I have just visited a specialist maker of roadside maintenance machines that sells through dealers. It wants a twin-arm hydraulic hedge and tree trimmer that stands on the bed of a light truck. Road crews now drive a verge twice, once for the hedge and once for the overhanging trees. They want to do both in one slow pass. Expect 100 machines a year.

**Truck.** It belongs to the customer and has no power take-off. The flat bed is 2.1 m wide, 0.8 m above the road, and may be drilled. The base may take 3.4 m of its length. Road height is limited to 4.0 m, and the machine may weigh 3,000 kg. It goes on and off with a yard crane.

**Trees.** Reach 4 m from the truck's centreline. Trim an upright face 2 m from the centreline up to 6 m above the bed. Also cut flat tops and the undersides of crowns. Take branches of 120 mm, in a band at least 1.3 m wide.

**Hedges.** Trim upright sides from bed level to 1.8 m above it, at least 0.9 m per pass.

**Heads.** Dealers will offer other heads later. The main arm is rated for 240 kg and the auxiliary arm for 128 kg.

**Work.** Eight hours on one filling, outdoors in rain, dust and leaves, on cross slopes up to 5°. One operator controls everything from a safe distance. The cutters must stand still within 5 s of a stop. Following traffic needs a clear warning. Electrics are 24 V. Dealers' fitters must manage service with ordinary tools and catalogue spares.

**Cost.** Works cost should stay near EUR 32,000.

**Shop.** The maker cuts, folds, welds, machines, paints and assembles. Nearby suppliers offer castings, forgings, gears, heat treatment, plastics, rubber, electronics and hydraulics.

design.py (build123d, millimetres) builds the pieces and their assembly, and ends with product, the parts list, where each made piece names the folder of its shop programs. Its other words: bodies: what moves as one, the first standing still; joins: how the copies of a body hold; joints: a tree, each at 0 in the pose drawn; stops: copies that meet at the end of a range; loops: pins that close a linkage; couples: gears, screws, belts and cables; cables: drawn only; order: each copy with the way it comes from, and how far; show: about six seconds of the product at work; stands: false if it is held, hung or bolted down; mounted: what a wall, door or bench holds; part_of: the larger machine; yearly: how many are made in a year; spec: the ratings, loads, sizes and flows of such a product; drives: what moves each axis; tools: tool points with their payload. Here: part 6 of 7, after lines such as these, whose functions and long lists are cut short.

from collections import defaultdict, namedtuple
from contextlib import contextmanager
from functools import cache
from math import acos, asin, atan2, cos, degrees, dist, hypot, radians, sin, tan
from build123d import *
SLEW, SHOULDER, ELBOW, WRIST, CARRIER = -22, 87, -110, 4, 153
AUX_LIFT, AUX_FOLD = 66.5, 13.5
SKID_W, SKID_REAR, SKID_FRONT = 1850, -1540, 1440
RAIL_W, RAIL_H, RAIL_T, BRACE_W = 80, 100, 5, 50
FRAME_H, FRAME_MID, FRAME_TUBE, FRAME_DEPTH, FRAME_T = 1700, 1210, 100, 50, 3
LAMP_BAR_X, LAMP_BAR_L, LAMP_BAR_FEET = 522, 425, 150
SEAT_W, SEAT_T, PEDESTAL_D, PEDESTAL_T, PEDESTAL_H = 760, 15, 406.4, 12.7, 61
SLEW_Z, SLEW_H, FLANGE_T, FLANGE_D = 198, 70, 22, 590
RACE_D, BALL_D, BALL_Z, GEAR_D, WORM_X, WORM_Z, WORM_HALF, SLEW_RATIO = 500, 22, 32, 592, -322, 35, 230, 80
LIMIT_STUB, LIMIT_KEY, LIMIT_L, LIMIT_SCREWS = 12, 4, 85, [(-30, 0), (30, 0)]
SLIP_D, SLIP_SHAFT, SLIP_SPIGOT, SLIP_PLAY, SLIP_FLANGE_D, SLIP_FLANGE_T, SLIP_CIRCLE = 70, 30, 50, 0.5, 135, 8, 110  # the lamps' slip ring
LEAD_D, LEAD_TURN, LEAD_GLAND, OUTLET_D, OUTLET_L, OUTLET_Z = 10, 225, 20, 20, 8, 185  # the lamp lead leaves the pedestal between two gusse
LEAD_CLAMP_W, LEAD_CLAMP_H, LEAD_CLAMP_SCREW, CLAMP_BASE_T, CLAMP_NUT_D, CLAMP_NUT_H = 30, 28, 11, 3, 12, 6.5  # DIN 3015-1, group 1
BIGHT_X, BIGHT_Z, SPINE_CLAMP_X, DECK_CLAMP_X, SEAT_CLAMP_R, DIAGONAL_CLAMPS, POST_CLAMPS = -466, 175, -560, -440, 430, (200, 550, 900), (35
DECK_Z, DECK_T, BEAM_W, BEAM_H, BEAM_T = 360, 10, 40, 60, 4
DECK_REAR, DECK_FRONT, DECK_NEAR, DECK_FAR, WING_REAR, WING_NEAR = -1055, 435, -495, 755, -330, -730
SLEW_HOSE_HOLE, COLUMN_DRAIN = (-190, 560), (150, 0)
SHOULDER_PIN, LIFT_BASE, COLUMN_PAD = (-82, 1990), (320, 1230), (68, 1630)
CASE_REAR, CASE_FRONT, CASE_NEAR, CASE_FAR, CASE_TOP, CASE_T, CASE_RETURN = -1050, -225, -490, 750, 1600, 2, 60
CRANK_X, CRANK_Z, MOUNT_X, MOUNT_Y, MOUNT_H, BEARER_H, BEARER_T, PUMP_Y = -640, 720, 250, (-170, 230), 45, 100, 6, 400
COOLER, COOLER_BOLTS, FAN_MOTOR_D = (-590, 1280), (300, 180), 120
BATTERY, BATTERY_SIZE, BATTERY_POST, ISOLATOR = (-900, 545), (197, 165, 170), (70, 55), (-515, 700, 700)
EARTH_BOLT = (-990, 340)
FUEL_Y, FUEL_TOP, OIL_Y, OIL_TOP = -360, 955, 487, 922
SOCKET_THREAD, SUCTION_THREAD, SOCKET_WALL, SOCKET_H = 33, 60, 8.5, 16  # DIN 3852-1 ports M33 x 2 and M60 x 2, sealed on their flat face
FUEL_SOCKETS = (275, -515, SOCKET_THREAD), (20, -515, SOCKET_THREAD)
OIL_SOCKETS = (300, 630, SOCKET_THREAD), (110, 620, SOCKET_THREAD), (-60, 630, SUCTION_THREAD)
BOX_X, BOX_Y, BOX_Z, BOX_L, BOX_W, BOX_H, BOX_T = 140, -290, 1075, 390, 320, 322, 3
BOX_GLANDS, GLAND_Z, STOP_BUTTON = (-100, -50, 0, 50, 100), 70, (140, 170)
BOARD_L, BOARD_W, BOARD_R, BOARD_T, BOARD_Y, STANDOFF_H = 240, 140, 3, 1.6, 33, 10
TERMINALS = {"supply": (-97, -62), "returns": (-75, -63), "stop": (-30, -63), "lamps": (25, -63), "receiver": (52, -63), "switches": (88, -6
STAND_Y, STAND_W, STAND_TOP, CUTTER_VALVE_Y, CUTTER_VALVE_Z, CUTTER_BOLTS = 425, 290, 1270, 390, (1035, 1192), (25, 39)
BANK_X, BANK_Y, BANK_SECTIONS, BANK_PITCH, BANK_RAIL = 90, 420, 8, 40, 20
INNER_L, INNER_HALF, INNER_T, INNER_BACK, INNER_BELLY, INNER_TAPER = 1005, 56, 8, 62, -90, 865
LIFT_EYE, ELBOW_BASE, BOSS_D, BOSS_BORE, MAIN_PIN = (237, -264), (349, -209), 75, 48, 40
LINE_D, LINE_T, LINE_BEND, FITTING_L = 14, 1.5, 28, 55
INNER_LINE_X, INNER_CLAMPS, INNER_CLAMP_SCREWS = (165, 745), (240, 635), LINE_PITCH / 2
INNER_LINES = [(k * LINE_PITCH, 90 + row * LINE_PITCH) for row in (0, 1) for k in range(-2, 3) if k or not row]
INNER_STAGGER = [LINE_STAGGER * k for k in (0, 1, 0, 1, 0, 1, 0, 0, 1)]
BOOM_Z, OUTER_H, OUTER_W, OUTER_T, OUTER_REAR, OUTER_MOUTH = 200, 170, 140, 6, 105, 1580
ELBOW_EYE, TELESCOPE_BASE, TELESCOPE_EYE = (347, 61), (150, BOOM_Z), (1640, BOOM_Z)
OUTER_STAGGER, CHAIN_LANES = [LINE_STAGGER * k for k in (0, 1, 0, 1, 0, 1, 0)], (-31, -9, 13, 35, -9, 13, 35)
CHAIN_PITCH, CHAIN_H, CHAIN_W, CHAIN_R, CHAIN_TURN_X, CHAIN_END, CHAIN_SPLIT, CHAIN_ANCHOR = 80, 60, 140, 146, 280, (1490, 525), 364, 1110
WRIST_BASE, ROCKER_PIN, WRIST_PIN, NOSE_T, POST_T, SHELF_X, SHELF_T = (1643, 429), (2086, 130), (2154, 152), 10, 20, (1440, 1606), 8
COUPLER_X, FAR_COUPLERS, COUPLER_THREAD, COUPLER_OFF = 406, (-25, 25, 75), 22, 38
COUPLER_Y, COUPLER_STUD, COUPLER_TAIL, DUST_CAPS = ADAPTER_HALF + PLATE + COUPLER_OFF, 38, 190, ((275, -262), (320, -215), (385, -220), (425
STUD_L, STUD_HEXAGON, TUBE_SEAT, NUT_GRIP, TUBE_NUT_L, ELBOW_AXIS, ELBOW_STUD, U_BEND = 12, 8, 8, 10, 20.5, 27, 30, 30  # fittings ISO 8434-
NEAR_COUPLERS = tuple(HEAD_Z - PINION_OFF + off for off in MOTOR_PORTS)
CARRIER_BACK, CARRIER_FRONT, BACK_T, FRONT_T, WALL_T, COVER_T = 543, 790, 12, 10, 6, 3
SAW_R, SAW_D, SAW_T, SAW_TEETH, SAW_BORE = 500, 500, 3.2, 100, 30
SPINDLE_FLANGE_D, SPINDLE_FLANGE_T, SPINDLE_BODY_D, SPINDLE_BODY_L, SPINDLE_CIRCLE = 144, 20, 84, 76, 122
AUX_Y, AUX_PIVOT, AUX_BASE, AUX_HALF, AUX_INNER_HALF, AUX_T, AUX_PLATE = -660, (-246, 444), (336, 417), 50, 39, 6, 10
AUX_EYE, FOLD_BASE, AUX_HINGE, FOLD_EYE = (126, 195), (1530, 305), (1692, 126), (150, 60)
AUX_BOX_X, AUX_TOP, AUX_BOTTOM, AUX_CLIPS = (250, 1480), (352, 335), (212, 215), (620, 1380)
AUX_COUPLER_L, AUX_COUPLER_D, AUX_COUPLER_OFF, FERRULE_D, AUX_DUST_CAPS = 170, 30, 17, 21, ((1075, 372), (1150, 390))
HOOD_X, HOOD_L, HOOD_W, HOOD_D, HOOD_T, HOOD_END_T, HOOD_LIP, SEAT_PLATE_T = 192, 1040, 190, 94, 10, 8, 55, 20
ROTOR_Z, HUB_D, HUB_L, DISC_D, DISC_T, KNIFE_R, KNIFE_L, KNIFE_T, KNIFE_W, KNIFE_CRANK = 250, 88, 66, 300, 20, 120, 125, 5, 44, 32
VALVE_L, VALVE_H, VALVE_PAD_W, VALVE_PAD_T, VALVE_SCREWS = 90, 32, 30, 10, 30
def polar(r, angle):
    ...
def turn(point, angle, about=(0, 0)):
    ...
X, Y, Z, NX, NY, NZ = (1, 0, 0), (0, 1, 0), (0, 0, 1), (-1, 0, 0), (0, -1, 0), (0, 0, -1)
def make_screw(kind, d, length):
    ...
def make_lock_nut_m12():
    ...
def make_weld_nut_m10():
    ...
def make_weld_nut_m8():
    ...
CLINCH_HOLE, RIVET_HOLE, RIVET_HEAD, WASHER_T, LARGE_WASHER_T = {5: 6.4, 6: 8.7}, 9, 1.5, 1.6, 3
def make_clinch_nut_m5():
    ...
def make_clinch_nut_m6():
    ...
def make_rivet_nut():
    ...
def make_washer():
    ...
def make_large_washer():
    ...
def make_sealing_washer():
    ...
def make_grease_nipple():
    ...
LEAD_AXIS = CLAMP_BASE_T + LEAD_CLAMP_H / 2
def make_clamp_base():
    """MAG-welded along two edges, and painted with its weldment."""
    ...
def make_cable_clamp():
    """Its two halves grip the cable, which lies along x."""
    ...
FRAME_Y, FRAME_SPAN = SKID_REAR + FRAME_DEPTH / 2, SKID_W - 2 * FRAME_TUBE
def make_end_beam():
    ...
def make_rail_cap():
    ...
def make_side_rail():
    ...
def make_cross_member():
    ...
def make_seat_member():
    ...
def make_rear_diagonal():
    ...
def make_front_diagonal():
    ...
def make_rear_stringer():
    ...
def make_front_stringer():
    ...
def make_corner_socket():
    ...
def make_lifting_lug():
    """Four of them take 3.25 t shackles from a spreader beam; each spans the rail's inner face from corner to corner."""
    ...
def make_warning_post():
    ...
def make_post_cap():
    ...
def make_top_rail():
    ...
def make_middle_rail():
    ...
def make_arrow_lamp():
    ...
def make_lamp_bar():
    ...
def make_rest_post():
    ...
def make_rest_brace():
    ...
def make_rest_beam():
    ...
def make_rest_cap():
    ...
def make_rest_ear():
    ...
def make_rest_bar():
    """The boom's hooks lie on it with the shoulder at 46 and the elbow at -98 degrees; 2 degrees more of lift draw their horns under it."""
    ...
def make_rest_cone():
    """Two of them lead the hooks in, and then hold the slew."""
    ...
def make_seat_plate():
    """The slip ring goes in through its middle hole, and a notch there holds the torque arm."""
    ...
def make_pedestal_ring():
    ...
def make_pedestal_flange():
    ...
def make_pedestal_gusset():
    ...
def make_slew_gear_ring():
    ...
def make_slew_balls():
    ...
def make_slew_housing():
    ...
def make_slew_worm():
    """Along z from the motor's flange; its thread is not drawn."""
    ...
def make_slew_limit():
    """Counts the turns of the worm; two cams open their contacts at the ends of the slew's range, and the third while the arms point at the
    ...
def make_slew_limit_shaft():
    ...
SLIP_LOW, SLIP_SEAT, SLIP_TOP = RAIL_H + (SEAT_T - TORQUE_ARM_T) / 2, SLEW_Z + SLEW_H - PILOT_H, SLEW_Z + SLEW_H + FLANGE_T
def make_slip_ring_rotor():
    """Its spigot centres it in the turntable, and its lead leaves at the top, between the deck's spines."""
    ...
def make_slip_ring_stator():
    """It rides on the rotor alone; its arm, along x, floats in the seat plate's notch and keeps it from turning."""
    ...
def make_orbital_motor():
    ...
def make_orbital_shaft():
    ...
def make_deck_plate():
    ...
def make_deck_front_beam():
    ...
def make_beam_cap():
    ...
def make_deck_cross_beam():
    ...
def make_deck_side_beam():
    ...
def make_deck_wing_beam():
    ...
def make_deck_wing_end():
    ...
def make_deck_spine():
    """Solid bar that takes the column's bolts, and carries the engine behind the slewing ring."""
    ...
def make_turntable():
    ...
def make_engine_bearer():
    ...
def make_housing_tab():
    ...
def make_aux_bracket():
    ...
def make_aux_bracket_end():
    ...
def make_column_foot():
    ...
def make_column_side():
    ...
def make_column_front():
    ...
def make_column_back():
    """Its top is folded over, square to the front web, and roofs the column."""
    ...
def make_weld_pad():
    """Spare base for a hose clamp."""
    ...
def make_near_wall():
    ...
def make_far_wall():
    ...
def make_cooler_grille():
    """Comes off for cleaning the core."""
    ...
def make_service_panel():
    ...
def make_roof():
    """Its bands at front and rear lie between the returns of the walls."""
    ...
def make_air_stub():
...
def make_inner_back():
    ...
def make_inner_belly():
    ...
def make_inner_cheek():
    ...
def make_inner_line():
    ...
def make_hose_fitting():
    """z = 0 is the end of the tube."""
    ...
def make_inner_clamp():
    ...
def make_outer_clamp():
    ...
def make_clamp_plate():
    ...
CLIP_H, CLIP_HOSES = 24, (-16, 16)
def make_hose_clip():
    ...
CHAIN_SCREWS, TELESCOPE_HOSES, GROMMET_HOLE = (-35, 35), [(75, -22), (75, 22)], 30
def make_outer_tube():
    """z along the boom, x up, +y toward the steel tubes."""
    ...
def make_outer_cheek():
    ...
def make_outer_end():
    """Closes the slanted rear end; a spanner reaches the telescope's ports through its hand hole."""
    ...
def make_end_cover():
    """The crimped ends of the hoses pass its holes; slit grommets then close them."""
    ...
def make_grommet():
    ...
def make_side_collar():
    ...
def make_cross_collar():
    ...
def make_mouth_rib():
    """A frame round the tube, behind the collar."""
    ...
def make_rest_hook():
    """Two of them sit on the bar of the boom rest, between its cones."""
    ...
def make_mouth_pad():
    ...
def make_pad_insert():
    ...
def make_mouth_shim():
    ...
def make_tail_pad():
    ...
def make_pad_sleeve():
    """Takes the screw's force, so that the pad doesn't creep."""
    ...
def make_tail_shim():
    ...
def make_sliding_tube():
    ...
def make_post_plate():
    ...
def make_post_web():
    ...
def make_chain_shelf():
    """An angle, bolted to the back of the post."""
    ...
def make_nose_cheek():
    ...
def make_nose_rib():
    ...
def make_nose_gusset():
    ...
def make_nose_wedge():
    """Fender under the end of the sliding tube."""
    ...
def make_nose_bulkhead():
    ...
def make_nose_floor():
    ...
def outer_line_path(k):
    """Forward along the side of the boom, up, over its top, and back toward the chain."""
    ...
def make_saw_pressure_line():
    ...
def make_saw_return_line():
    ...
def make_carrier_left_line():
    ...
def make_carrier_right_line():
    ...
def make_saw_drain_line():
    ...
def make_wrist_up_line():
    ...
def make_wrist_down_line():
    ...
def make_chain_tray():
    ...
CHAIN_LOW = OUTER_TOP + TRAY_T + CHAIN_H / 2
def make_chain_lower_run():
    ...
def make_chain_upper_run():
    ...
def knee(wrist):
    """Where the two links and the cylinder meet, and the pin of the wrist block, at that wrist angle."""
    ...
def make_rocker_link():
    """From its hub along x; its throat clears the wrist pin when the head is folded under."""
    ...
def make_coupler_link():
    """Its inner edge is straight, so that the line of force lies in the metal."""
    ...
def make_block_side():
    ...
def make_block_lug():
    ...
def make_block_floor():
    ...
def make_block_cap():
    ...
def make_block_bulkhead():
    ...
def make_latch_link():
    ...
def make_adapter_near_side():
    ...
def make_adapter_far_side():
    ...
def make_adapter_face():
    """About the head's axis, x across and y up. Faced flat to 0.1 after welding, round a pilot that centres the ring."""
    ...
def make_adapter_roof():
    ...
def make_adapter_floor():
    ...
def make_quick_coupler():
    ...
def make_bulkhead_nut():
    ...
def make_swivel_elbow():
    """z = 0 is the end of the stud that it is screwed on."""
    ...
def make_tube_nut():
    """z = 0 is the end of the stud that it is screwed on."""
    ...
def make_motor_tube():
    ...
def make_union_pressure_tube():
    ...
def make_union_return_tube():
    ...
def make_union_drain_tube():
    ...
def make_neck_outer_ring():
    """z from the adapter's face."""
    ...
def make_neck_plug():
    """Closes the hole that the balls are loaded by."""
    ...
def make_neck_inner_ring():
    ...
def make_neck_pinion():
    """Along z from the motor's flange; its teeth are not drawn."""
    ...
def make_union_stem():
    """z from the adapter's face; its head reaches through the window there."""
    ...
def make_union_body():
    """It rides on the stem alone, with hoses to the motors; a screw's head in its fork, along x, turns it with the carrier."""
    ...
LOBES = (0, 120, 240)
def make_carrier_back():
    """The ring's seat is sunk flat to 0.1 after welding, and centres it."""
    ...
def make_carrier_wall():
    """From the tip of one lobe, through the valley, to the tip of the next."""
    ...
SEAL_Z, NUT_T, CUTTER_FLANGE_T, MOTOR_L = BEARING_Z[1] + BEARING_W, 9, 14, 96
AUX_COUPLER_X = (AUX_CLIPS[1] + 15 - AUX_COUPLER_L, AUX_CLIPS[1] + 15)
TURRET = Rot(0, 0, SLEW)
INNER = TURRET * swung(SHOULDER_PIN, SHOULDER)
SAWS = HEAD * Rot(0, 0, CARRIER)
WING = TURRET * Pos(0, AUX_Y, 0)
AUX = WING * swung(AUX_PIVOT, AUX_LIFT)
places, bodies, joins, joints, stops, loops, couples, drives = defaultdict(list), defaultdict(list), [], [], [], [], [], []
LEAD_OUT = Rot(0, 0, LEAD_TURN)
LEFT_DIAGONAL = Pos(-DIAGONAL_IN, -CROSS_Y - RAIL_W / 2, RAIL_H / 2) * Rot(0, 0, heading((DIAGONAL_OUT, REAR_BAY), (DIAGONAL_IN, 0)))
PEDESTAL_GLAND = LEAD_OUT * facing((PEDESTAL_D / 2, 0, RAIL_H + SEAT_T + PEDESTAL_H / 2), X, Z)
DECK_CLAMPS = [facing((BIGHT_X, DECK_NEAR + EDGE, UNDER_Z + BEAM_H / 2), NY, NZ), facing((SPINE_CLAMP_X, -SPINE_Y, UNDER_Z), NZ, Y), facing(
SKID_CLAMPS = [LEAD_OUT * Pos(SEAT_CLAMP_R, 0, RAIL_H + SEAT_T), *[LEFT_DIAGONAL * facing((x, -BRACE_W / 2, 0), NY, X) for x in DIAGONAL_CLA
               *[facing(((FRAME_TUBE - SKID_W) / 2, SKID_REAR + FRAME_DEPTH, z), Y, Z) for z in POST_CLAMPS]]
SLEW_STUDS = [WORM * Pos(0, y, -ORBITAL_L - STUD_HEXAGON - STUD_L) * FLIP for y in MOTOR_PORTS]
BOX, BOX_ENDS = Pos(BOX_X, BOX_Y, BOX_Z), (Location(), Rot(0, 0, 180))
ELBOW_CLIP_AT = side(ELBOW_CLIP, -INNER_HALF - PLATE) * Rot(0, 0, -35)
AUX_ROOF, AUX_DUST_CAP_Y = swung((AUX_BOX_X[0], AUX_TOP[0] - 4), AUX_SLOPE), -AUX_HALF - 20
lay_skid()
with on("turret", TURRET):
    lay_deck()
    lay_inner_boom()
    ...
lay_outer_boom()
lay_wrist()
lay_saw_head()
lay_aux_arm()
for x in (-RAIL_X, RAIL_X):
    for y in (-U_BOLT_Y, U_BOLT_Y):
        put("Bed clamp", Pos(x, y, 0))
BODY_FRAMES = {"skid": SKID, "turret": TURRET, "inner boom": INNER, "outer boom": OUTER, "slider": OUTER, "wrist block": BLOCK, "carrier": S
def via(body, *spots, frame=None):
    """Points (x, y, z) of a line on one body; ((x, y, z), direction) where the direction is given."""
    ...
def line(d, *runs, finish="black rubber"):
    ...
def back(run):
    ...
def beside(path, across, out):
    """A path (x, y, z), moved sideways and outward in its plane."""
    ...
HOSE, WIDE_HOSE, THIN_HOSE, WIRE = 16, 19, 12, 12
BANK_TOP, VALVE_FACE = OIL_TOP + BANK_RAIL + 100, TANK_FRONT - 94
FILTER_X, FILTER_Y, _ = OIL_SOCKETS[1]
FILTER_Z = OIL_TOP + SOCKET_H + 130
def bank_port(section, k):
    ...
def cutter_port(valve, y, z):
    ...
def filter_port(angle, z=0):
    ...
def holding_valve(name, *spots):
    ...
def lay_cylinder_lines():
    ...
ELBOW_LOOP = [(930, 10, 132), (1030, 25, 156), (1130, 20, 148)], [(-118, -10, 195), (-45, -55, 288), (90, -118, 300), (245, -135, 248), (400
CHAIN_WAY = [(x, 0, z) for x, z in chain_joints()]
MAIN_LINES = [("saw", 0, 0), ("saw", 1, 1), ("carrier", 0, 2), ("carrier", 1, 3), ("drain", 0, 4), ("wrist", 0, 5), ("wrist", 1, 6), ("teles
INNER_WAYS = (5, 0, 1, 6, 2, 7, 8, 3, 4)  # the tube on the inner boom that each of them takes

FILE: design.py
def lay_main_arm_hoses():
    for (use, k, outer), inner in zip(MAIN_LINES, INNER_WAYS):
        y, z = INNER_LINES[inner]
        d, out = WIDE_HOSE if use == "saw" else HOSE, z - INNER_LINES[0][1]
        source = cutter_port(1, 44 * k - 22, 28) if use == "saw" else filter_port(215, 20) if use == "drain" else bank_port(use, k)
        climb = via("turret", (-70 - out, 290 + y, 1290), (-135 - out, 90 + y, 1480), (-160 - out, y, 1680), (-255 - out, y, 1920))
        line(d, source, climb, via("inner boom", ((INNER_LINE_X[0] + INNER_STAGGER[inner] - FITTING_L, y, z), X)))
        across, high = 0.45 * y, 0.6 * out - 10
        loop = via("inner boom", ((INNER_LINE_X[1] + INNER_STAGGER[inner] + FITTING_L, y, z), X), *beside(ELBOW_LOOP[0], across, high))
        if outer is None:
            v = TELESCOPE_HOSES[k][1]
            hole = turn((TELESCOPE_HOSES[k][0], 0), 45, (OUTER_REAR, BOOM_Z))
            line(THIN_HOSE, loop, via("outer boom", *beside(ELBOW_LOOP[1][:2], across, high), (65, v, 315), ((hole[0], v, hole[1]), (1, 0, -1)), ((hole[0] + 27, v, hole[1] - 27), (1, 0, -1))))
            continue
        ((start, y, z), *_, (x, end_y, top)), over = outer_line_path(outer), CHAIN_LANES[outer]
        line(d, loop, via("outer boom", *beside(ELBOW_LOOP[1], across, high), ((start - FITTING_L, y, z), X)))
        layer = beside(CHAIN_WAY, over, -10 if top > CHAIN_LOW + 10 else 10)
        chained = via("outer boom", ((x - FITTING_L, end_y, top), NX), *layer[:11:2]) + via("slider", *layer[11:18], *layer[18::2], (1590, over, layer[-1][2] + 2))
        if use == "wrist":
            line(d, chained, via("slider", (1720, over, 545 + 20 * k), (1815, 24 * k - 12, 520 + 20 * k)), holding_valve("wrist", ((0, 12 - 24 * k, VALVE_H), NZ)))
        elif use == "carrier":
            n = 22 * k
            sweep = via("slider", (1730, -15, 520 - n), (1880, -75 - n, 462 - n), (2010 - n, -130 - n, 360), (2110 - 1.5 * n, -150 - n, 215 - n))
            line(d, chained, sweep, via("wrist block", (95, -COUPLER_Y, NEAR_COUPLERS[k] - 18), ((COUPLER_X - COUPLER_TAIL, -COUPLER_Y, NEAR_COUPLERS[k]), X)))
        else:
            m = 2 if use == "drain" else k
            n = 22 * m
            sweep = via("slider", (1730, 20 + n, 515), (1880 + n / 2, 100 + n / 2, 430), (1975 + n, 150, 260), (2040 + n, COUPLER_Y, 110 + n / 2))
            line(d, chained, sweep, via("wrist block", (50, COUPLER_Y, 2 * n - 95), ((COUPLER_X - COUPLER_TAIL, COUPLER_Y, FAR_COUPLERS[m]), X)))
    line(104, via("inner boom", *ELBOW_LOOP[0]), via("outer boom", *ELBOW_LOOP[1]), finish="black fabric")  # textile sleeve
    line(84, via("slider", (CHAIN_END[0] + 45, 0, 540), (1650, 0, 538), (1760, 0, 520)), finish="black fabric")
    for x, z in DUST_CAPS:
        line(3, via("wrist block", (x - 50, -COUPLER_Y, NEAR_COUPLERS[1] - 12), (x, -COUPLER_Y, z)))  # lanyard


def lay_carrier_hoses():
    """The three saw motors run in series; each has a drain."""
    z, motor = CARRIER_BACK + 105, SAW_R - 43
    port = lambda a, y: via("carrier", ((motor, y, z + 12), NX), (230, y, z + 12), frame=SAWS * Rot(0, 0, a))
    union = lambda a, y: via("carrier", ((40, y, z - 12), NX), frame=SAWS * Rot(0, 0, a))
    line(HOSE, port(0, -20), union(0, -20))
    line(HOSE, port(240, 20), union(240, 20))
    for a in LOBES:
        line(8, via("carrier", (motor + 3, 0, z - 35), (45, 0, z - 35), frame=SAWS * Rot(0, 0, a)))
    for a in LOBES[:2]:
        line(HOSE, port(a, 20), via("carrier", (*polar(95, a + 60), z + 25)), back(port(a + 120, -20)))


def lay_ram_hoses():
    clip = INNER * ELBOW_CLIP_AT
    for k in (0, 1):
        n = 25 * k
        loop = via("turret", (255, 320 + n, 1190 + n), (420, 215 + n, 1160), (560 + n, 115, 1170 - n), (645 + n, 20, 1295), (625 + n, -40, 1450 + n / 2), (490, -62, 1520 + n))
        line(WIDE_HOSE, bank_port("lift", k), loop, holding_valve("lift", ((1.2 * n - 15, -25, 15), Y)))
        climb = via("turret", (-30, 290 + n, 1250), (-105, 110, 1370 + n), (-140 - n, -85, 1600), (-215 - n, -112, 1930))
        through = via("inner boom", *[((x, CLIP_HOSES[1 - k], CLIP_H / 2), X) for x in (-20, 20)], frame=clip)
        line(HOSE, bank_port("elbow", k), climb, via("inner boom", (95, -108, 85 + n)), through, via("inner boom", (450, -88, -115 + 1.3 * n)), holding_valve("elbow", ((1.2 * n - 15, 25, 15), NY)))
        x, y = SLEW_HOSE_HOLE
        down = via("turret", (20, 440 + n, 1170 + n), (-150, 490 + n, 1080), (x + 10, y - 25 + n, 750), ((x, y - 10 + 0.8 * n, DECK_Z), NZ), (x - 25, y + n, 275 - 2 * n), (x - 105, y - 35 + n, 260 - 2 * n))
        line(HOSE, bank_port("slew", k), down, via("turret", ((0, 0, TUBE_NUT_L - NUT_GRIP), NZ), frame=TURRET * SLEW_STUDS[k]))
        line(HOSE, bank_port("aux lift", k), behind_tank(5 + k)[:-1], via("turret", (-150, -590 - n, 640), (-30, AUX_Y + 20 - n, 640), (100, AUX_Y + 12 - n, 635), frame=TURRET), holding_valve("aux", ((0, 12 - n, VALVE_H), NZ)))


def behind_tank(k):
    """From above the oil tank, round the back of the column and down behind the fuel tank."""
    x, z = -150 - 21 * (k % 3), 22 * (k // 3)
    return via("turret", (40, 270, 1150 + z), (x + 20, 150, 1050 + z), (x, -100, 830 + z), (x, -420, 640 + z), (x + 15, -570, 505 + z))


AUX_LOOP = [(-118, -78, 512), (-215, -100, 598)], [(178, -104, 180), (236, -104, 305), (325, -72, 388), (440, -25, 396)]


def lay_aux_hoses():
    roof = lambda y, z, xs: via("aux boom", *[((x - AUX_BOX_X[0], y, z), X) for x in xs], frame=AUX * AUX_ROOF)
    sources = [via("turret", ((VALVE_FACE + 20 + 44 * k, CUTTER_VALVE_Y - 45, CUTTER_VALVE_Z[0] + 30), NY), (230, 235 - 20 * k, 1100)) for k in (0, 1)]
    sources += [filter_port(250, -10), bank_port("aux fold", 0), bank_port("aux fold", 1)]
    lanes = [(CLIP_HOSES[1], CLIP_H / 2), (CLIP_HOSES[0], CLIP_H / 2), (0, CLIP_H + 14), (-38, 8), (38, 8)]
    motor, side_of = HOOD_X - SEAT_PLATE_T - SPINDLE_FLANGE_T - MOTOR_L, 43
    # The upper motor's hose and drain stand in loops, which straighten as the head folds down
    ends = [via("aux boom", (1475, 17, 400), (1495, 45, 510), (1520, 95, 620), ((1595, 130, 660), X)) + via("hedge head", ((motor + 40, 0, ROTOR_Z + side_of), NZ)),
            via("aux boom", (1470, -60, 372), (1570, -90, 240)) + via("hedge head", (-10, -85, -80), (5, -70, -230), (60, -30, -365), ((motor + 40, 0, -ROTOR_Z - side_of), Z)),
            via("aux boom", (1455, -4, 420), (1475, 15, 510), ((1540, 50, 570), (1, 0.4, 0)), (1605, 85, 510)) + via("hedge head", (0, 0, 280), ((motor, 0, ROTOR_Z - 15), X))]
    ends += [via("aux boom", (1240, s * 58, 348), (1305, s * 68, 280), (1375, s * 68, 190), (1480, s * 25, 135), (1575, s * 12, 130)) + holding_valve("fold", ((0, -12 * s, VALVE_H), NZ)) for s in (-1, 1)]
    for k, (source, lane, end) in enumerate(zip(sources, lanes, ends)):
        across, out = polar(14, 72 * k)
        loop = via("turret", (-105, 0, 495 + out), *beside(AUX_LOOP[0], across, out), frame=WING) + via("aux boom", *beside(AUX_LOOP[1], across, out))
        start = source + behind_tank(k) + loop + roof(*lane, (AUX_CLIPS[0] - 30, 1000))
        if k < 2:
            coupling = roof(AUX_COUPLER_OFF * (1 - 2 * k), AUX_COUPLER_OFF, AUX_COUPLER_X)
            line(HOSE, start, coupling[:1])
            line(HOSE, coupling[1:], end)
        else:
            line(THIN_HOSE, start, roof(*lane, (1170,)) if k > 2 else roof(0, 2 * AUX_COUPLER_OFF + 14, AUX_COUPLER_X), end)
    for x, z in AUX_DUST_CAPS:
        line(3, roof(-AUX_COUPLER_OFF - AUX_COUPLER_D / 2, AUX_COUPLER_OFF + 5, (x + 170,)), via("aux boom", (x, AUX_DUST_CAP_Y, z)))  # lanyard
    line(50, via("turret", *AUX_LOOP[0], frame=WING), via("aux boom", *AUX_LOOP[1]), finish="black fabric")  # textile sleeve
    for s, d in ((-1, HOSE), (1, 8)):
        line(d, via("hedge head", ((motor + 40, s * side_of, ROTOR_Z), (0, s, 0)), (motor + 20, s * 120, 150), (motor + 10, s * 110, 0), (motor + 20, s * 120, -150), ((motor + 40, s * side_of, -ROTOR_Z), (0, -s, 0))))


def lay_power_lines():
    top, inlet, x, y, _ = CRANK_Z + 68, BANK_X - BANK_SECTIONS * BANK_PITCH / 2, *OIL_SOCKETS[2]
    ends = [via("turret", ((inlet, BANK_Y - 25, BANK_TOP - 30), X)), via("turret", (20, 540, 1130)) + back(cutter_port(0, 22, 38)), via("turret", (20, 545, 1200)) + back(cutter_port(1, 22, -28))]
    for k, (at, end) in enumerate(zip(PUMP_SECTIONS, ends)):
        line(22, via("turret", ((CRANK_X, PUMP_Y + at, top), Z), (CRANK_X + 130, PUMP_Y + 0.7 * at + 10, 940), (-260, 430 + 55 * k, 1000 + 15 * k)), end)
    line(60, via("turret", ((x - 34, y, OIL_TOP + SOCKET_H + 46), NX), (-265, y - 10, 905), (-420, 575, 765), ((CRANK_X + 56, PUMP_Y + PUMP_SECTIONS[1], CRANK_Z), NX)))
    cooler = lambda z: via("turret", ((COOLER[0] + COOLER_BOLTS[0] - 30, CASE_FAR - CASE_T - 80, COOLER[1] + z), Y))
    line(22, via("turret", ((inlet, BANK_Y + 25, BANK_TOP - 30), NX), (-230, 490, 1030)), cooler(-215))
    line(22, back(cooler(215)), via("turret", (-220, 560, 1440), (-90, 600, 1160)), back(filter_port(180)))
    for valve, z in enumerate((38, -28)):
        line(22, cutter_port(valve, -22, z), via("turret", (60, 480, 1130 + 45 * valve), (-230, 520, 1105 + 45 * valve)), cooler(45 * valve - 170))
    x, y, _ = FUEL_SOCKETS[1]
    for z in (0, 14):
        line(10, via("turret", ((x - 15, y, FUEL_TOP + SOCKET_H + 12 + z), NX), (-150, -430, 985 + z), (-260, -310, 900 + z), (-335, -90, 740 + z), ((CRANK_X + 160, 0, CRANK_Z - 40 + z), NX)))


TERMINAL_Z = BOX_T + STANDOFF_H + BOARD_T + 10


def lay_wiring():
    post = lambda s, k=1: via("turret", ((BATTERY[0] + k * BATTERY_POST[0], BATTERY[1] + s * (BATTERY_SIZE[1] / 2 + BATTERY_POST[1]), DECK_Z + BATTERY_SIZE[2] + 18), Z))
    switch = lambda x, z: via("turret", ((ISOLATOR[0] + x, ISOLATOR[1] - ISOLATOR_POST_T - 45, ISOLATOR[2] + z), NY))
    line(WIRE, post(1, -1), via("turret", (BATTERY[0] - BATTERY_POST[0], BATTERY[1], 630)), back(post(-1, -1)))  # the two batteries in series
    line(WIRE, post(1), via("turret", (-780, 665, 610), (-660, 610, 575), (-555, 595, 625)), back(switch(-14, 0)), finish="red plastic")
    line(WIRE, switch(14, 0), via("turret", (-480, 595, 645), (-400, 440, 640), (-385, 300, 820), (-415, 220, 870), ((CRANK_X + 195, 180, CRANK_Z + 75), NZ)), finish="red plastic")
    line(WIRE, post(-1), via("turret", (-825, 450, 670), ((CRANK_X - 150, PUMP_Y - 25, CRANK_Z), NY)))
    line(WIRE, post(-1), via("turret", (-865, 395, 615), (-945, 355, 590), ((EARTH_BOLT[0] + 20, EARTH_BOLT[1], DECK_Z + 26), NZ)))  # earth strap
    inside = lambda *spots: via("turret", *spots, frame=TURRET * BOX)
    terminal = lambda name, off=0: inside(((TERMINALS[name][0] + off, BOARD_Y + TERMINALS[name][1], TERMINAL_Z), Z))

    def out_of_box(k, name, off=0):
        (x, v), y = TERMINALS[name], BOX_GLANDS[k] + off
        return terminal(name, off) + inside((x - 55, (BOARD_Y + v + y) / 2, GLAND_Z + 12), ((10 - BOX_L / 2, y, GLAND_Z), NX), ((-BOX_L / 2 - 25, y, GLAND_Z), NX))

    feed = lambda off: out_of_box(1, "supply", off) + via("turret", *[(x + off, y + off, z) for x, y, z in ((-240, -250, 1130), (-300, 200, 1020))])
    line(6, feed(3), via("turret", (-370, 490, 880), (-490, 610, 790)), back(switch(0, 16)), finish="red plastic")
    line(6, feed(-3), via("turret", (-520, 400, 1000), (-850, 450, 950), (-880, 425, 740)), back(post(-1)))
    line(WIRE, out_of_box(2, "switches"), via("turret", (-230, -260, 1120), (-330, -130, 960), ((CRANK_X + 242, -150, CRANK_Z + 170), NX)))
    line(WIRE, out_of_box(3, "bank"), via("turret", (-170, -170, 1130), (-170, 120, 1080), (-120, 250, 1020), ((BANK_X - 3.5 * BANK_PITCH, BANK_Y - 110, BANK_TOP - 45), Y)))
    line(6, out_of_box(3, "returns")[:-1])
    loom = via("turret", (-150, -120, 1160), (-130, 200, 1230), (100, 520, 1260))
    line(WIRE, out_of_box(4, "others"), loom)
    for z in CUTTER_VALVE_Z:
        line(6, loom[-1:], via("turret", (250, 560, z + 60), ((VALVE_FACE + 40, CUTTER_VALVE_Y + 105, z), NY)))
    line(6, loom[-1:], via("turret", ((FILTER_X, FILTER_Y, FILTER_Z + 40), NZ)))
    line(6, switch(0, -16), via("turret", (-485, 618, 672), (-435, 645, 730), (-445, 645, 950), (-460, 600, 1180), ((COOLER[0] + FAN_MOTOR_D / 2, CASE_FAR - CASE_T - 142, COOLER[1]), NX)), finish="red plastic")
    line(6, post(-1), via("turret", (-905, 440, 740), (-920, 570, 1050), (-790, 595, 1243), ((COOLER[0] - FAN_MOTOR_D / 2, CASE_FAR - CASE_T - 142, COOLER[1]), X)))
    line(6, terminal("stop"), inside((100, -40, 130), ((STOP_BUTTON[0], BOX_T + 45 - BOX_W / 2, STOP_BUTTON[1]), NY)))
    line(6, inside(((STOP_BUTTON[0] - 10, BOX_T + 45 - BOX_W / 2, STOP_BUTTON[1]), Y), (85, -75, 130), ((60, RECEIVER_AT[1], BOX_T + 55), NZ)))
    line(6, terminal("receiver"), inside((25, -50, 100), ((25, RECEIVER_AT[1], BOX_T + 55), NZ)))
    line(5, inside(((-60, RECEIVER_AT[1], BOX_T + 55), Z), (-45, -110, 150), (-105, -125, 235), ((*AERIAL_AT, BOX_H + WASHER_T + CASE_T - 10), Z)))  # coaxial lead
    limit = via("turret", (-205, -420, 1040), (-205, -470, 800), (-232, -540, 570), (-345, -527, 460), (-460, -527, 405), (-480, -527, 280), (-400, -470, SLEW_Z + WORM_Z))
    line(6, out_of_box(2, "switches")[-1:], limit, via("turret", ((WORM_X, -WORM_HALF - LIMIT_L, SLEW_Z + WORM_Z), Y)))
    # The slip ring's upper lead hangs over the deck's edge in a drip loop, which two clamps keep off the skid
    clamped = lambda body, spots: [end for spot in spots for end in via(body, *[((s * LEAD_CLAMP_W / 2, 0, LEAD_AXIS), X) for s in (-1, 1)], frame=BODY_FRAMES[body] * spot)]
    trail = via("turret", (-170, -420, 1060), (-190, -470, 800), (-225, -525, 560), (-345, -512, 445), (-440, -510, 405))
    bight = via("turret", ((BIGHT_X + 20, DECK_NEAR + 100, BIGHT_Z), Y))
    outlet = SLIP_TOP + OUTLET_L  # it runs on between the spines, and turns down into the rotor
    bend = DECK_Z - DECK_T - LEAD_AXIS - outlet
    rotor = via("turret", *[((bend * (c - 1), 0, outlet + bend * s), (s, 0, -c)) for c, s in (polar(1, a) for a in (90, 45, 0))])
    line(LEAD_D, out_of_box(0, "lamps"), trail, clamped("turret", DECK_CLAMPS[:1]), bight, clamped("turret", DECK_CLAMPS[1:]), rotor)
    x, y = FRAME_TUBE / 2 - SKID_W / 2, SKID_REAR + FRAME_DEPTH + 6
    bar = lambda s, k: (s * LAMP_BAR_X + k * LAMP_BAR_L / 2, FRAME_Y - 12, FRAME_MID + FRAME_TUBE / 2 + 20)
    arrow = lambda s, x: (s * x, SKID_REAR, FRAME_H + 40)
    # Its lower lead leaves the pedestal by a gland, and is clamped along the flank of the left rear diagonal and up the post
    stator = via("skid", ((SLIP_D / 2 + OUTLET_L, 0, OUTLET_Z), X), frame=LEAD_OUT) + via("skid", ((0, 0, -PEDESTAL_T), Z), ((0, 0, 25), Z), frame=PEDESTAL_GLAND)
    down, up = via("skid", (40, -BRACE_W / 2 - LEAD_AXIS, RAIL_H / 2 + 12), frame=LEFT_DIAGONAL), via("skid", (-825, -1425, RAIL_H + 20))
    run = clamped("skid", SKID_CLAMPS[:1]) + down + clamped("skid", SKID_CLAMPS[1:-len(POST_CLAMPS)]) + up + clamped("skid", SKID_CLAMPS[-len(POST_CLAMPS):])
    line(LEAD_D, stator, run, via("skid", (x + 60, y + 4, 1275), (bar(-1, -1), X)))
    line(6, via("skid", (bar(-1, 1), X), (0, FRAME_Y - 12, FRAME_MID + FRAME_TUBE / 2 + 4), (bar(1, -1), X)))
    line(6, via("skid", (bar(-1, -1), NX), (x + 45, y, 1360), ((x + 30, y, 1600), Z), (x + 70, y - 5, FRAME_H + 25), (arrow(-1, 770), NY)))
    line(6, via("skid", (arrow(-1, 740), Y), (-705, FRAME_Y + 8, FRAME_H + 22), ((-620, FRAME_Y + 5, FRAME_H + 5), X), ((620, FRAME_Y + 5, FRAME_H + 5), X), (705, FRAME_Y + 8, FRAME_H + 22), (arrow(1, 740), NY)))


lay_cylinder_lines()
lay_main_arm_hoses()
lay_carrier_hoses()
lay_ram_hoses()
lay_aux_hoses()
lay_power_lines()
lay_wiring()


def ram_spans(shoulder=0, elbow=0, wrist=0, aux=0):
    return {"lift": dist(LIFT_BASE, turn(LIFT_EYE, SHOULDER + shoulder, SHOULDER_PIN)), "elbow": dist(ELBOW_BASE, turn(ELBOW_EYE, ELBOW + elbow, (INNER_L, 0))), "wrist": dist(WRIST_BASE, knee(WRIST + wrist)[0]),
            "aux": dist(AUX_BASE, turn(AUX_EYE, AUX_LIFT + aux, AUX_PIVOT)), "fold": dist(FOLD_BASE, turn(FOLD_EYE, AUX_FOLD + aux / 2, AUX_HINGE))}


def work(seconds, slew, telescope, carrier=0, cutters=0, **angles):
    move = {"slew": slew, "telescope": telescope, "carrier": carrier} | {name + " stroke": round(span - ram_spans()[name], 1) for name, span in ram_spans(**angles).items()}
    return {"move": move | {name: cutters for name in ("saw 1", "saw 2", "saw 3", "rotor 1", "rotor 2")}, "seconds": seconds}


if __name__ == "__main__":
    assembly = Compound(children=[
        *[at * make_end_beam() for at in places["End beam"]],  # End beam
        *[at * make_side_rail() for at in places["Side rail"]],  # Side rail
        *[at * make_rail_cap() for at in places["Rail cap"]],  # Rail cap
        *[at * make_cross_member() for at in places["Cross member"]],  # Cross member
        *[at * make_seat_member() for at in places["Seat member"]],  # Seat member

        *[at * make_rear_stringer() for at in places["Rear stringer"]],  # Rear stringer
        *[at * make_rear_diagonal() for at in places["Rear diagonal"]],  # Rear diagonal
        *[at * make_front_stringer() for at in places["Front stringer"]],  # Front stringer
        *[at * make_front_diagonal() for at in places["Front diagonal"]],  # Front diagonal
        *[at * make_corner_socket() for at in places["Corner socket"]],  # Corner socket
        *[at * make_lifting_lug() for at in places["Lifting lug"]],  # Lifting lug
        *[at * make_seat_plate() for at in places["Seat plate"]],  # Seat plate
        *[at * make_pedestal_ring() for at in places["Pedestal ring"]],  # Pedestal ring
        *[at * make_pedestal_gusset() for at in places["Pedestal gusset"]],  # Pedestal gusset
        *[at * make_pedestal_flange() for at in places["Pedestal flange"]],  # Pedestal flange
        *[at * make_warning_post() for at in places["Warning post"]],  # Warning post
        *[at * make_post_cap() for at in places["Post cap"]],  # Post cap
        *[at * make_middle_rail() for at in places["Middle rail"]],  # Middle rail
        *[at * make_top_rail() for at in places["Top rail"]],  # Top rail
        *[at * make_rest_post() for at in places["Rest post"]],  # Rest post
        *[at * make_rest_brace() for at in places["Rest brace"]],  # Rest brace
        *[at * make_rest_beam() for at in places["Rest beam"]],  # Rest beam
        *[at * make_rest_cap() for at in places["Rest cap"]],  # Rest cap
        *[at * make_rest_bar() for at in places["Rest bar"]],  # Rest bar
        *[at * make_rest_cone() for at in places["Rest cone"]],  # Rest cone
        *[at * make_rest_ear() for at in places["Rest ear"]],  # Rest ear
        *[at * make_clamp_base() for at in places["Clamp base"]],  # Clamp base
        *[at * make_rivet_nut() for at in places["Rivet nut"]],  # Rivet nut
        *[at * make_arrow_lamp() for at in places["Arrow lamp"]],  # Arrow lamp
        *[at * make_screw("Cap screw", 6, 25) for at in places["Cap screw M6x25"]],  # Cap screw M6x25
        *[at * make_lamp_bar() for at in places["Lamp bar"]],  # Lamp bar
        *[at * make_screw("Cap screw", 6, 20) for at in places["Cap screw M6x20"]],  # Cap screw M6x20
        *[at * make_deck_plate() for at in places["Deck plate"]],  # Deck plate
        *[at * make_deck_front_beam() for at in places["Deck front beam"]],  # Deck front beam
        *[at * make_deck_side_beam() for at in places["Deck side beam"]],  # Deck side beam
        *[at * make_deck_cross_beam() for at in places["Deck cross beam"]],  # Deck cross beam
        *[at * make_deck_wing_beam() for at in places["Deck wing beam"]],  # Deck wing beam
        *[at * make_deck_wing_end() for at in places["Deck wing end"]],  # Deck wing end
        *[at * make_beam_cap() for at in places["Beam cap"]],  # Beam cap
        *[at * make_deck_spine() for at in places["Deck spine"]],  # Deck spine
        *[at * make_turntable() for at in places["Turntable"]],  # Turntable
        *[at * make_engine_bearer() for at in places["Engine bearer"]],  # Engine bearer
        *[at * make_housing_tab() for at in places["Housing tab"]],  # Housing tab
        *[at * make_isolator_post() for at in places["Isolator post"]],  # Isolator post
        *[at * make_battery_stop() for at in places["Battery stop"]],  # Battery stop
        *[at * make_aux_bracket() for at in places["Aux bracket"]],  # Aux bracket
        *[at * make_aux_bracket_end() for at in places["Aux bracket end"]],  # Aux bracket end
        *[at * make_aux_boss() for at in places["Aux boss"]],  # Aux boss
        *[at * make_big_bush() for at in places["Big bush"]],  # Big bush
        *[at * make_slew_housing() for at in places["Slew housing"]],  # Slew housing
        *[at * make_slew_balls() for at in places["Slew balls"]],  # Slew balls
        *[at * make_slew_worm() for at in places["Slew worm"]],  # Slew worm
        *[at * make_slew_gear_ring() for at in places["Slew gear ring"]],  # Slew gear ring
        *[at * make_screw("Cap screw", 16, 70) for at in places["Cap screw M16x70"]],  # Cap screw M16x70
        *[at * make_orbital_motor() for at in places["Orbital motor"]],  # Orbital motor
        *[at * make_orbital_shaft() for at in places["Orbital shaft"]],  # Orbital shaft
        *[at * make_screw("Cap screw", 10, 30) for at in places["Cap screw M10x30"]],  # Cap screw M10x30
        *[at * make_tube_nut() for at in places["Tube nut"]],  # Tube nut
        *[at * make_slew_limit() for at in places["Slew limit"]],  # Slew limit
        *[at * make_slew_limit_shaft() for at in places["Slew limit shaft"]],  # Slew limit shaft
        *[at * make_screw("Cap screw", 6, 16) for at in places["Cap screw M6x16"]],  # Cap screw M6x16
        *[at * make_screw("Bolt", 16, 50) for at in places["Bolt M16x50"]],  # Bolt M16x50
        *[at * make_slip_ring_rotor() for at in places["Slip ring rotor"]],  # Slip ring rotor
        *[at * make_slip_ring_stator() for at in places["Slip ring stator"]],  # Slip ring stator
        *[at * make_cable_clamp() for at in places["Cable clamp"]],  # Cable clamp
        *[at * make_column_foot() for at in places["Column foot"]],  # Column foot
        *[at * make_column_side() for at in places["Column side"]],  # Column side
        *[at * make_column_front() for at in places["Column front"]],  # Column front
        *[at * make_column_back() for at in places["Column back"]],  # Column back
        *[at * make_weld_pad() for at in places["Weld pad"]],  # Weld pad
        *[at * make_screw("Bolt", 16, 55) for at in places["Bolt M16x55"]],  # Bolt M16x55
        *[at * make_inner_side() for at in places["Inner side"]],  # Inner side
        *[at * make_inner_back() for at in places["Inner back"]],  # Inner back
        *[at * make_inner_belly() for at in places["Inner belly"]],  # Inner belly
        *[at * make_inner_cheek() for at in places["Inner cheek"]],  # Inner cheek
        *[at * make_inner_doubler() for at in places["Inner doubler"]],  # Inner doubler
        *[at * make_boom_boss() for at in places["Boom boss"]],  # Boom boss
        *[at * make_main_bush() for at in places["Main bush"]],  # Main bush
        *[at * make_inner_clamp() for at in places["Inner clamp"]],  # Inner clamp
        *[at * make_inner_line() for at in places["Inner line"]],  # Inner line
        *[at * make_screw("Cap screw", 6, 90) for at in places["Cap screw M6x90"]],  # Cap screw M6x90
        *[at * make_hose_fitting() for at in places["Hose fitting"]],  # Hose fitting
        *[at * make_main_pin() for at in places["Main pin"]],  # Main pin
        *[at * make_pin_flag() for at in places["Pin flag"]],  # Pin flag
        *[at * make_grease_nipple() for at in places["Grease nipple"]],  # Grease nipple
        *[at * make_screw("Bolt", 8, 20) for at in places["Bolt M8x20"]],  # Bolt M8x20
        *[at * make_lift_barrel() for at in places["Lift barrel"]],  # Lift barrel
        *[at * make_big_cap() for at in places["Big cap"]],  # Big cap
        *[at * make_eye_138() for at in places["Eye 138"]],  # Eye 138
        *[at * make_ram_port() for at in places["Ram port"]],  # Ram port
        *[at * make_valve_pad() for at in places["Valve pad"]],  # Valve pad
        *[at * make_lift_rod() for at in places["Lift rod"]],  # Lift rod
        *[at * make_eye_110() for at in places["Eye 110"]],  # Eye 110
        *[at * make_big_gland() for at in places["Big gland"]],  # Big gland
        *[at * make_big_rod_seal() for at in places["Big rod seal"]],  # Big rod seal
        *[at * make_big_wiper() for at in places["Big wiper"]],  # Big wiper
        *[at * make_big_backup_ring() for at in places["Big backup ring"]],  # Big backup ring
        *[at * make_big_gland_seal() for at in places["Big gland seal"]],  # Big gland seal
        *[at * make_lift_stop_tube() for at in places["Lift stop tube"]],  # Lift stop tube
        *[at * make_big_neck_seal() for at in places["Big neck seal"]],  # Big neck seal
        *[at * make_big_piston() for at in places["Big piston"]],  # Big piston
        *[at * make_piston_lock_screw() for at in places["Piston lock screw"]],  # Piston lock screw
        *[at * make_big_piston_seal() for at in places["Big piston seal"]],  # Big piston seal
        *[at * make_big_guide_ring() for at in places["Big guide ring"]],  # Big guide ring
        *[at * make_holding_valve() for at in places["Holding valve"]],  # Holding valve
        *[at * make_screw("Cap screw", 6, 40) for at in places["Cap screw M6x40"]],  # Cap screw M6x40
        *[at * make_long_ram_pin() for at in places["Long ram pin"]],  # Long ram pin
        *[at * make_short_ram_pin() for at in places["Short ram pin"]],  # Short ram pin
        *[at * make_hose_clip() for at in places["Hose clip"]],  # Hose clip
        *[at * make_screw("Bolt", 6, 30) for at in places["Bolt M6x30"]],  # Bolt M6x30
        *[at * make_tank_floor() for at in places["Tank floor"]],  # Tank floor
        *[at * make_fuel_tank_shell() for at in places["Fuel tank shell"]],  # Fuel tank shell
        *[at * make_weld_nut_m10() for at in places["Weld nut m10"]],  # Weld nut m10
        *[at * make_tank_baffle() for at in places["Tank baffle"]],  # Tank baffle
        *[at * make_fuel_tank_back() for at in places["Fuel tank back"]],  # Fuel tank back
        *[at * make_fuel_tank_lid() for at in places["Fuel tank lid"]],  # Fuel tank lid
        *[at * make_tank_socket() for at in places["Tank socket"]],  # Tank socket
        *[at * make_stand_rail() for at in places["Stand rail"]],  # Stand rail
        *[at * make_drain_plug() for at in places["Drain plug"]],  # Drain plug
        *[at * make_filler_cap() for at in places["Filler cap"]],  # Filler cap
        *[at * make_fuel_pickup() for at in places["Fuel pickup"]],  # Fuel pickup
        *[at * make_level_gauge() for at in places["Level gauge"]],  # Level gauge
        *[at * make_screw("Bolt", 10, 35) for at in places["Bolt M10x35"]],  # Bolt M10x35
        *[at * make_screw("Bolt", 8, 16) for at in places["Bolt M8x16"]],  # Bolt M8x16
        *[at * make_oil_tank_shell() for at in places["Oil tank shell"]],  # Oil tank shell
        *[at * make_oil_tank_back() for at in places["Oil tank back"]],  # Oil tank back
        *[at * make_oil_tank_lid() for at in places["Oil tank lid"]],  # Oil tank lid
        *[at * make_suction_socket() for at in places["Suction socket"]],  # Suction socket
        *[at * make_valve_stand() for at in places["Valve stand"]],  # Valve stand
        *[at * make_valve_rail() for at in places["Valve rail"]],  # Valve rail
        *[at * make_hand_hole_ring() for at in places["Hand hole ring"]],  # Hand hole ring
        *[at * make_hand_hole_gasket() for at in places["Hand hole gasket"]],  # Hand hole gasket
        *[at * make_hand_hole_cover() for at in places["Hand hole cover"]],  # Hand hole cover
        *[at * make_return_filter() for at in places["Return filter"]],  # Return filter
        *[at * make_suction_pipe() for at in places["Suction pipe"]],  # Suction pipe
        *[at * make_valve_bank() for at in places["Valve bank"]],  # Valve bank
        *[at * make_screw("Cap screw", 8, 35) for at in places["Cap screw M8x35"]],  # Cap screw M8x35
        *[at * make_cutter_valve() for at in places["Cutter valve"]],  # Cutter valve
        *[at * make_box_stand_side() for at in places["Box stand side"]],  # Box stand side
        *[at * make_box_stand() for at in places["Box stand"]],  # Box stand
        *[at * make_weld_nut_m8() for at in places["Weld nut m8"]],  # Weld nut m8
        *[at * make_screw("Bolt", 8, 12) for at in places["Bolt M8x12"]],  # Bolt M8x12
        *[at * make_box_tub() for at in places["Box tub"]],  # Box tub
        *[at * make_box_foot() for at in places["Box foot"]],  # Box foot
        *[at * make_clinch_nut_m5() for at in places["Clinch nut m5"]],  # Clinch nut m5
        *[at * make_box_near_side() for at in places["Box near side"]],  # Box near side
        *[at * make_box_far_side() for at in places["Box far side"]],  # Box far side
        *[at * make_box_rim() for at in places["Box rim"]],  # Box rim
        *[at * make_clinch_nut_m6() for at in places["Clinch nut m6"]],  # Clinch nut m6
        *[at * make_board_spacer() for at in places["Board spacer"]],  # Board spacer
        *[at * make_valve_board() for at in places["Valve board"]],  # Valve board
        *[at * make_screw("Cap screw", 3, 6) for at in places["Cap screw M3x6"]],  # Cap screw M3x6
        *[at * make_receiver() for at in places["Receiver"]],  # Receiver
        *[at * make_screw("Cap screw", 5, 10) for at in places["Cap screw M5x10"]],  # Cap screw M5x10
        *[at * make_cable_gland() for at in places["Cable gland"]],  # Cable gland
        *[at * make_gland_nut() for at in places["Gland nut"]],  # Gland nut
        *[at * make_stop_button() for at in places["Stop button"]],  # Stop button
        *[at * make_stop_contacts() for at in places["Stop contacts"]],  # Stop contacts
        *[at * make_washer() for at in places["Washer"]],  # Washer
        *[at * make_box_lid() for at in places["Box lid"]],  # Box lid
        *[at * make_lid_gasket() for at in places["Lid gasket"]],  # Lid gasket
        *[at * make_aerial() for at in places["Aerial"]],  # Aerial
        *[at * make_sealing_washer() for at in places["Sealing washer"]],  # Sealing washer
        *[at * make_screw("Button screw", 6, 12) for at in places["Button screw M6x12"]],  # Button screw M6x12
        *[at * make_engine_mount() for at in places["Engine mount"]],  # Engine mount
        *[at * make_lock_nut_m12() for at in places["Lock nut m12"]],  # Lock nut m12
        *[at * make_engine() for at in places["Engine"]],  # Engine
        *[at * make_engine_fan() for at in places["Engine fan"]],  # Engine fan
        *[at * make_fan_guard() for at in places["Fan guard"]],  # Fan guard
        *[at * make_air_cleaner() for at in places["Air cleaner"]],  # Air cleaner
        *[at * make_silencer() for at in places["Silencer"]],  # Silencer
        *[at * make_heat_shield() for at in places["Heat shield"]],  # Heat shield
        *[at * make_radiator() for at in places["Radiator"]],  # Radiator
        *[at * make_belt_guard() for at in places["Belt guard"]],  # Belt guard
        *[at * make_intake_hose() for at in places["Intake hose"]],  # Intake hose
        *[at * make_pump() for at in places["Pump"]],  # Pump
        *[at * make_screw("Cap screw", 12, 35) for at in places["Cap screw M12x35"]],  # Cap screw M12x35
        *[at * make_screw("Bolt", 12, 25) for at in places["Bolt M12x25"]],  # Bolt M12x25
        *[at * make_battery() for at in places["Battery"]],  # Battery
        *[at * make_battery_strap() for at in places["Battery strap"]],  # Battery strap
        *[at * make_earth_lug() for at in places["Earth lug"]],  # Earth lug
        *[at * make_roof() for at in places["Roof"]],  # Roof
        *[at * make_air_stub() for at in places["Air stub"]],  # Air stub
        *[at * make_near_wall() for at in places["Near wall"]],  # Near wall
        *[at * make_far_wall() for at in places["Far wall"]],  # Far wall
        *[at * make_window_mesh() for at in places["Window mesh"]],  # Window mesh
        *[at * make_lifting_eye() for at in places["Lifting eye"]],  # Lifting eye
        *[at * make_large_washer() for at in places["Large washer"]],  # Large washer
        *[at * make_oil_cooler() for at in places["Oil cooler"]],  # Oil cooler
        *[at * make_cooler_grille() for at in places["Cooler grille"]],  # Cooler grille
        *[at * make_screw("Cap screw", 5, 8) for at in places["Cap screw M5x8"]],  # Cap screw M5x8
        *[at * make_screw("Bolt", 10, 12) for at in places["Bolt M10x12"]],  # Bolt M10x12
        *[at * make_isolator_knob() for at in places["Isolator knob"]],  # Isolator knob
        *[at * make_isolator() for at in places["Isolator"]],  # Isolator
        *[at * make_service_panel() for at in places["Service panel"]],  # Service panel
        *[at * make_air_cap() for at in places["Air cap"]],  # Air cap
        *[at * make_exhaust_clamp() for at in places["Exhaust clamp"]],  # Exhaust clamp
        *[at * make_tail_pipe() for at in places["Tail pipe"]],  # Tail pipe
        *[at * make_outer_tube() for at in places["Outer tube"]],  # Outer tube
        *[at * make_outer_end() for at in places["Outer end"]],  # Outer end
        *[at * make_outer_cheek() for at in places["Outer cheek"]],  # Outer cheek
        *[at * make_mouth_rib() for at in places["Mouth rib"]],  # Mouth rib
        *[at * make_cross_collar() for at in places["Cross collar"]],  # Cross collar
        *[at * make_side_collar() for at in places["Side collar"]],  # Side collar
        *[at * make_rest_hook() for at in places["Rest hook"]],  # Rest hook
        *[at * make_clamp_plate() for at in places["Clamp plate"]],  # Clamp plate
        *[at * make_outer_clamp() for at in places["Outer clamp"]],  # Outer clamp
        *[at * make_saw_drain_line() for at in places["Saw drain line"]],  # Saw drain line
        *[at * make_wrist_up_line() for at in places["Wrist up line"]],  # Wrist up line
        *[at * make_wrist_down_line() for at in places["Wrist down line"]],  # Wrist down line
        *[at * make_saw_pressure_line() for at in places["Saw pressure line"]],  # Saw pressure line
        *[at * make_saw_return_line() for at in places["Saw return line"]],  # Saw return line
        *[at * make_carrier_left_line() for at in places["Carrier left line"]],  # Carrier left line
        *[at * make_carrier_right_line() for at in places["Carrier right line"]],  # Carrier right line
        *[at * make_screw("Cap screw", 6, 70) for at in places["Cap screw M6x70"]],  # Cap screw M6x70
        *[at * make_telescope_barrel() for at in places["Telescope barrel"]],  # Telescope barrel
        *[at * make_telescope_rod() for at in places["Telescope rod"]],  # Telescope rod
        *[at * make_telescope_pin() for at in places["Telescope pin"]],  # Telescope pin
        *[at * make_end_washer() for at in places["End washer"]],  # End washer
        *[at * make_end_cover() for at in places["End cover"]],  # End cover
        *[at * make_screw("Button screw", 6, 10) for at in places["Button screw M6x10"]],  # Button screw M6x10
        *[at * make_grommet() for at in places["Grommet"]],  # Grommet
        *[at * make_sliding_tube() for at in places["Sliding tube"]],  # Sliding tube
        *[at * make_nose_bulkhead() for at in places["Nose bulkhead"]],  # Nose bulkhead
        *[at * make_nose_cheek() for at in places["Nose cheek"]],  # Nose cheek
        *[at * make_nose_floor() for at in places["Nose floor"]],  # Nose floor
        *[at * make_post_plate() for at in places["Post plate"]],  # Post plate
        *[at * make_post_web() for at in places["Post web"]],  # Post web
        *[at * make_nose_rib() for at in places["Nose rib"]],  # Nose rib
        *[at * make_nose_gusset() for at in places["Nose gusset"]],  # Nose gusset
        *[at * make_nose_wedge() for at in places["Nose wedge"]],  # Nose wedge
        *[at * make_wrist_boss() for at in places["Wrist boss"]],  # Wrist boss
        *[at * make_chain_shelf() for at in places["Chain shelf"]],  # Chain shelf
        *[at * make_screw("Bolt", 10, 16) for at in places["Bolt M10x16"]],  # Bolt M10x16
        *[at * make_tail_shim() for at in places["Tail shim"]],  # Tail shim
        *[at * make_tail_pad() for at in places["Tail pad"]],  # Tail pad
        *[at * make_pad_sleeve() for at in places["Pad sleeve"]],  # Pad sleeve
        *[at * make_post_pin() for at in places["Post pin"]],  # Post pin
        *[at * make_spring_pin() for at in places["Spring pin"]],  # Spring pin
        *[at * make_mouth_pad() for at in places["Mouth pad"]],  # Mouth pad
        *[at * make_pad_insert() for at in places["Pad insert"]],  # Pad insert
        *[at * make_mouth_shim() for at in places["Mouth shim"]],  # Mouth shim
        *[at * make_screw("Bolt", 8, 25) for at in places["Bolt M8x25"]],  # Bolt M8x25
        *[at * make_chain_tray() for at in places["Chain tray"]],  # Chain tray
        *[at * make_screw("Button screw", 5, 8) for at in places["Button screw M5x8"]],  # Button screw M5x8
        *[at * make_chain_lower_run() for at in places["Chain lower run"]],  # Chain lower run
        *[at * make_chain_upper_run() for at in places["Chain upper run"]],  # Chain upper run
        *[at * make_elbow_barrel() for at in places["Elbow barrel"]],  # Elbow barrel
        *[at * make_wide_cap() for at in places["Wide cap"]],  # Wide cap
        *[at * make_elbow_rod() for at in places["Elbow rod"]],  # Elbow rod
        *[at * make_wide_gland() for at in places["Wide gland"]],  # Wide gland
        *[at * make_wide_backup_ring() for at in places["Wide backup ring"]],  # Wide backup ring
        *[at * make_wide_gland_seal() for at in places["Wide gland seal"]],  # Wide gland seal
        *[at * make_wide_piston() for at in places["Wide piston"]],  # Wide piston
        *[at * make_wide_piston_seal() for at in places["Wide piston seal"]],  # Wide piston seal
        *[at * make_wide_guide_ring() for at in places["Wide guide ring"]],  # Wide guide ring
        *[at * make_rocker_hub() for at in places["Rocker hub"]],  # Rocker hub
        *[at * make_rocker_link() for at in places["Rocker link"]],  # Rocker link
        *[at * make_small_bush() for at in places["Small bush"]],  # Small bush
        *[at * make_fork_pin() for at in places["Fork pin"]],  # Fork pin
        *[at * make_block_side() for at in places["Block side"]],  # Block side
        *[at * make_block_floor() for at in places["Block floor"]],  # Block floor
        *[at * make_block_bulkhead() for at in places["Block bulkhead"]],  # Block bulkhead
        *[at * make_block_cap() for at in places["Block cap"]],  # Block cap
        *[at * make_block_lug() for at in places["Block lug"]],  # Block lug
        *[at * make_coupler_hub() for at in places["Coupler hub"]],  # Coupler hub
        *[at * make_coupler_link() for at in places["Coupler link"]],  # Coupler link
        *[at * make_link_bush() for at in places["Link bush"]],  # Link bush
        *[at * make_block_pin() for at in places["Block pin"]],  # Block pin
        *[at * make_latch_link() for at in places["Latch link"]],  # Latch link
        *[at * make_wrist_pin() for at in places["Wrist pin"]],  # Wrist pin
        *[at * make_wrist_barrel() for at in places["Wrist barrel"]],  # Wrist barrel
        *[at * make_small_cap() for at in places["Small cap"]],  # Small cap
        *[at * make_eye_98() for at in places["Eye 98"]],  # Eye 98
        *[at * make_wrist_rod() for at in places["Wrist rod"]],  # Wrist rod
        *[at * make_eye_42() for at in places["Eye 42"]],  # Eye 42
        *[at * make_small_gland() for at in places["Small gland"]],  # Small gland
        *[at * make_small_rod_seal() for at in places["Small rod seal"]],  # Small rod seal
        *[at * make_small_wiper() for at in places["Small wiper"]],  # Small wiper
        *[at * make_small_backup_ring() for at in places["Small backup ring"]],  # Small backup ring
        *[at * make_small_gland_seal() for at in places["Small gland seal"]],  # Small gland seal
        *[at * make_small_neck_seal() for at in places["Small neck seal"]],  # Small neck seal
        *[at * make_small_piston() for at in places["Small piston"]],  # Small piston
        *[at * make_small_piston_seal() for at in places["Small piston seal"]],  # Small piston seal
        *[at * make_small_guide_ring() for at in places["Small guide ring"]],  # Small guide ring
        *[at * make_knee_pin() for at in places["Knee pin"]],  # Knee pin
        *[at * make_adapter_face() for at in places["Adapter face"]],  # Adapter face
        *[at * make_adapter_near_side() for at in places["Adapter near side"]],  # Adapter near side
        *[at * make_adapter_roof() for at in places["Adapter roof"]],  # Adapter roof
        *[at * make_adapter_floor() for at in places["Adapter floor"]],  # Adapter floor
        *[at * make_adapter_far_side() for at in places["Adapter far side"]],  # Adapter far side
        *[at * make_neck_outer_ring() for at in places["Neck outer ring"]],  # Neck outer ring
        *[at * make_neck_plug() for at in places["Neck plug"]],  # Neck plug
        *[at * make_neck_inner_ring() for at in places["Neck inner ring"]],  # Neck inner ring
        *[at * make_neck_pinion() for at in places["Neck pinion"]],  # Neck pinion
        *[at * make_screw("Cap screw", 8, 20) for at in places["Cap screw M8x20"]],  # Cap screw M8x20
        *[at * make_screw("Cap screw", 10, 70) for at in places["Cap screw M10x70"]],  # Cap screw M10x70
        *[at * make_union_stem() for at in places["Union stem"]],  # Union stem
        *[at * make_union_body() for at in places["Union body"]],  # Union body
        *[at * make_screw("Cap screw", 8, 30) for at in places["Cap screw M8x30"]],  # Cap screw M8x30
        *[at * make_union_return_tube() for at in places["Union return tube"]],  # Union return tube
        *[at * make_swivel_elbow() for at in places["Swivel elbow"]],  # Swivel elbow
        *[at * make_union_pressure_tube() for at in places["Union pressure tube"]],  # Union pressure tube
        *[at * make_union_drain_tube() for at in places["Union drain tube"]],  # Union drain tube
        *[at * make_motor_tube() for at in places["Motor tube"]],  # Motor tube
        *[at * make_bulkhead_nut() for at in places["Bulkhead nut"]],  # Bulkhead nut
        *[at * make_quick_coupler() for at in places["Quick coupler"]],  # Quick coupler
        *[at * make_carrier_back() for at in places["Carrier back"]],  # Carrier back
        *[at * make_carrier_wall() for at in places["Carrier wall"]],  # Carrier wall
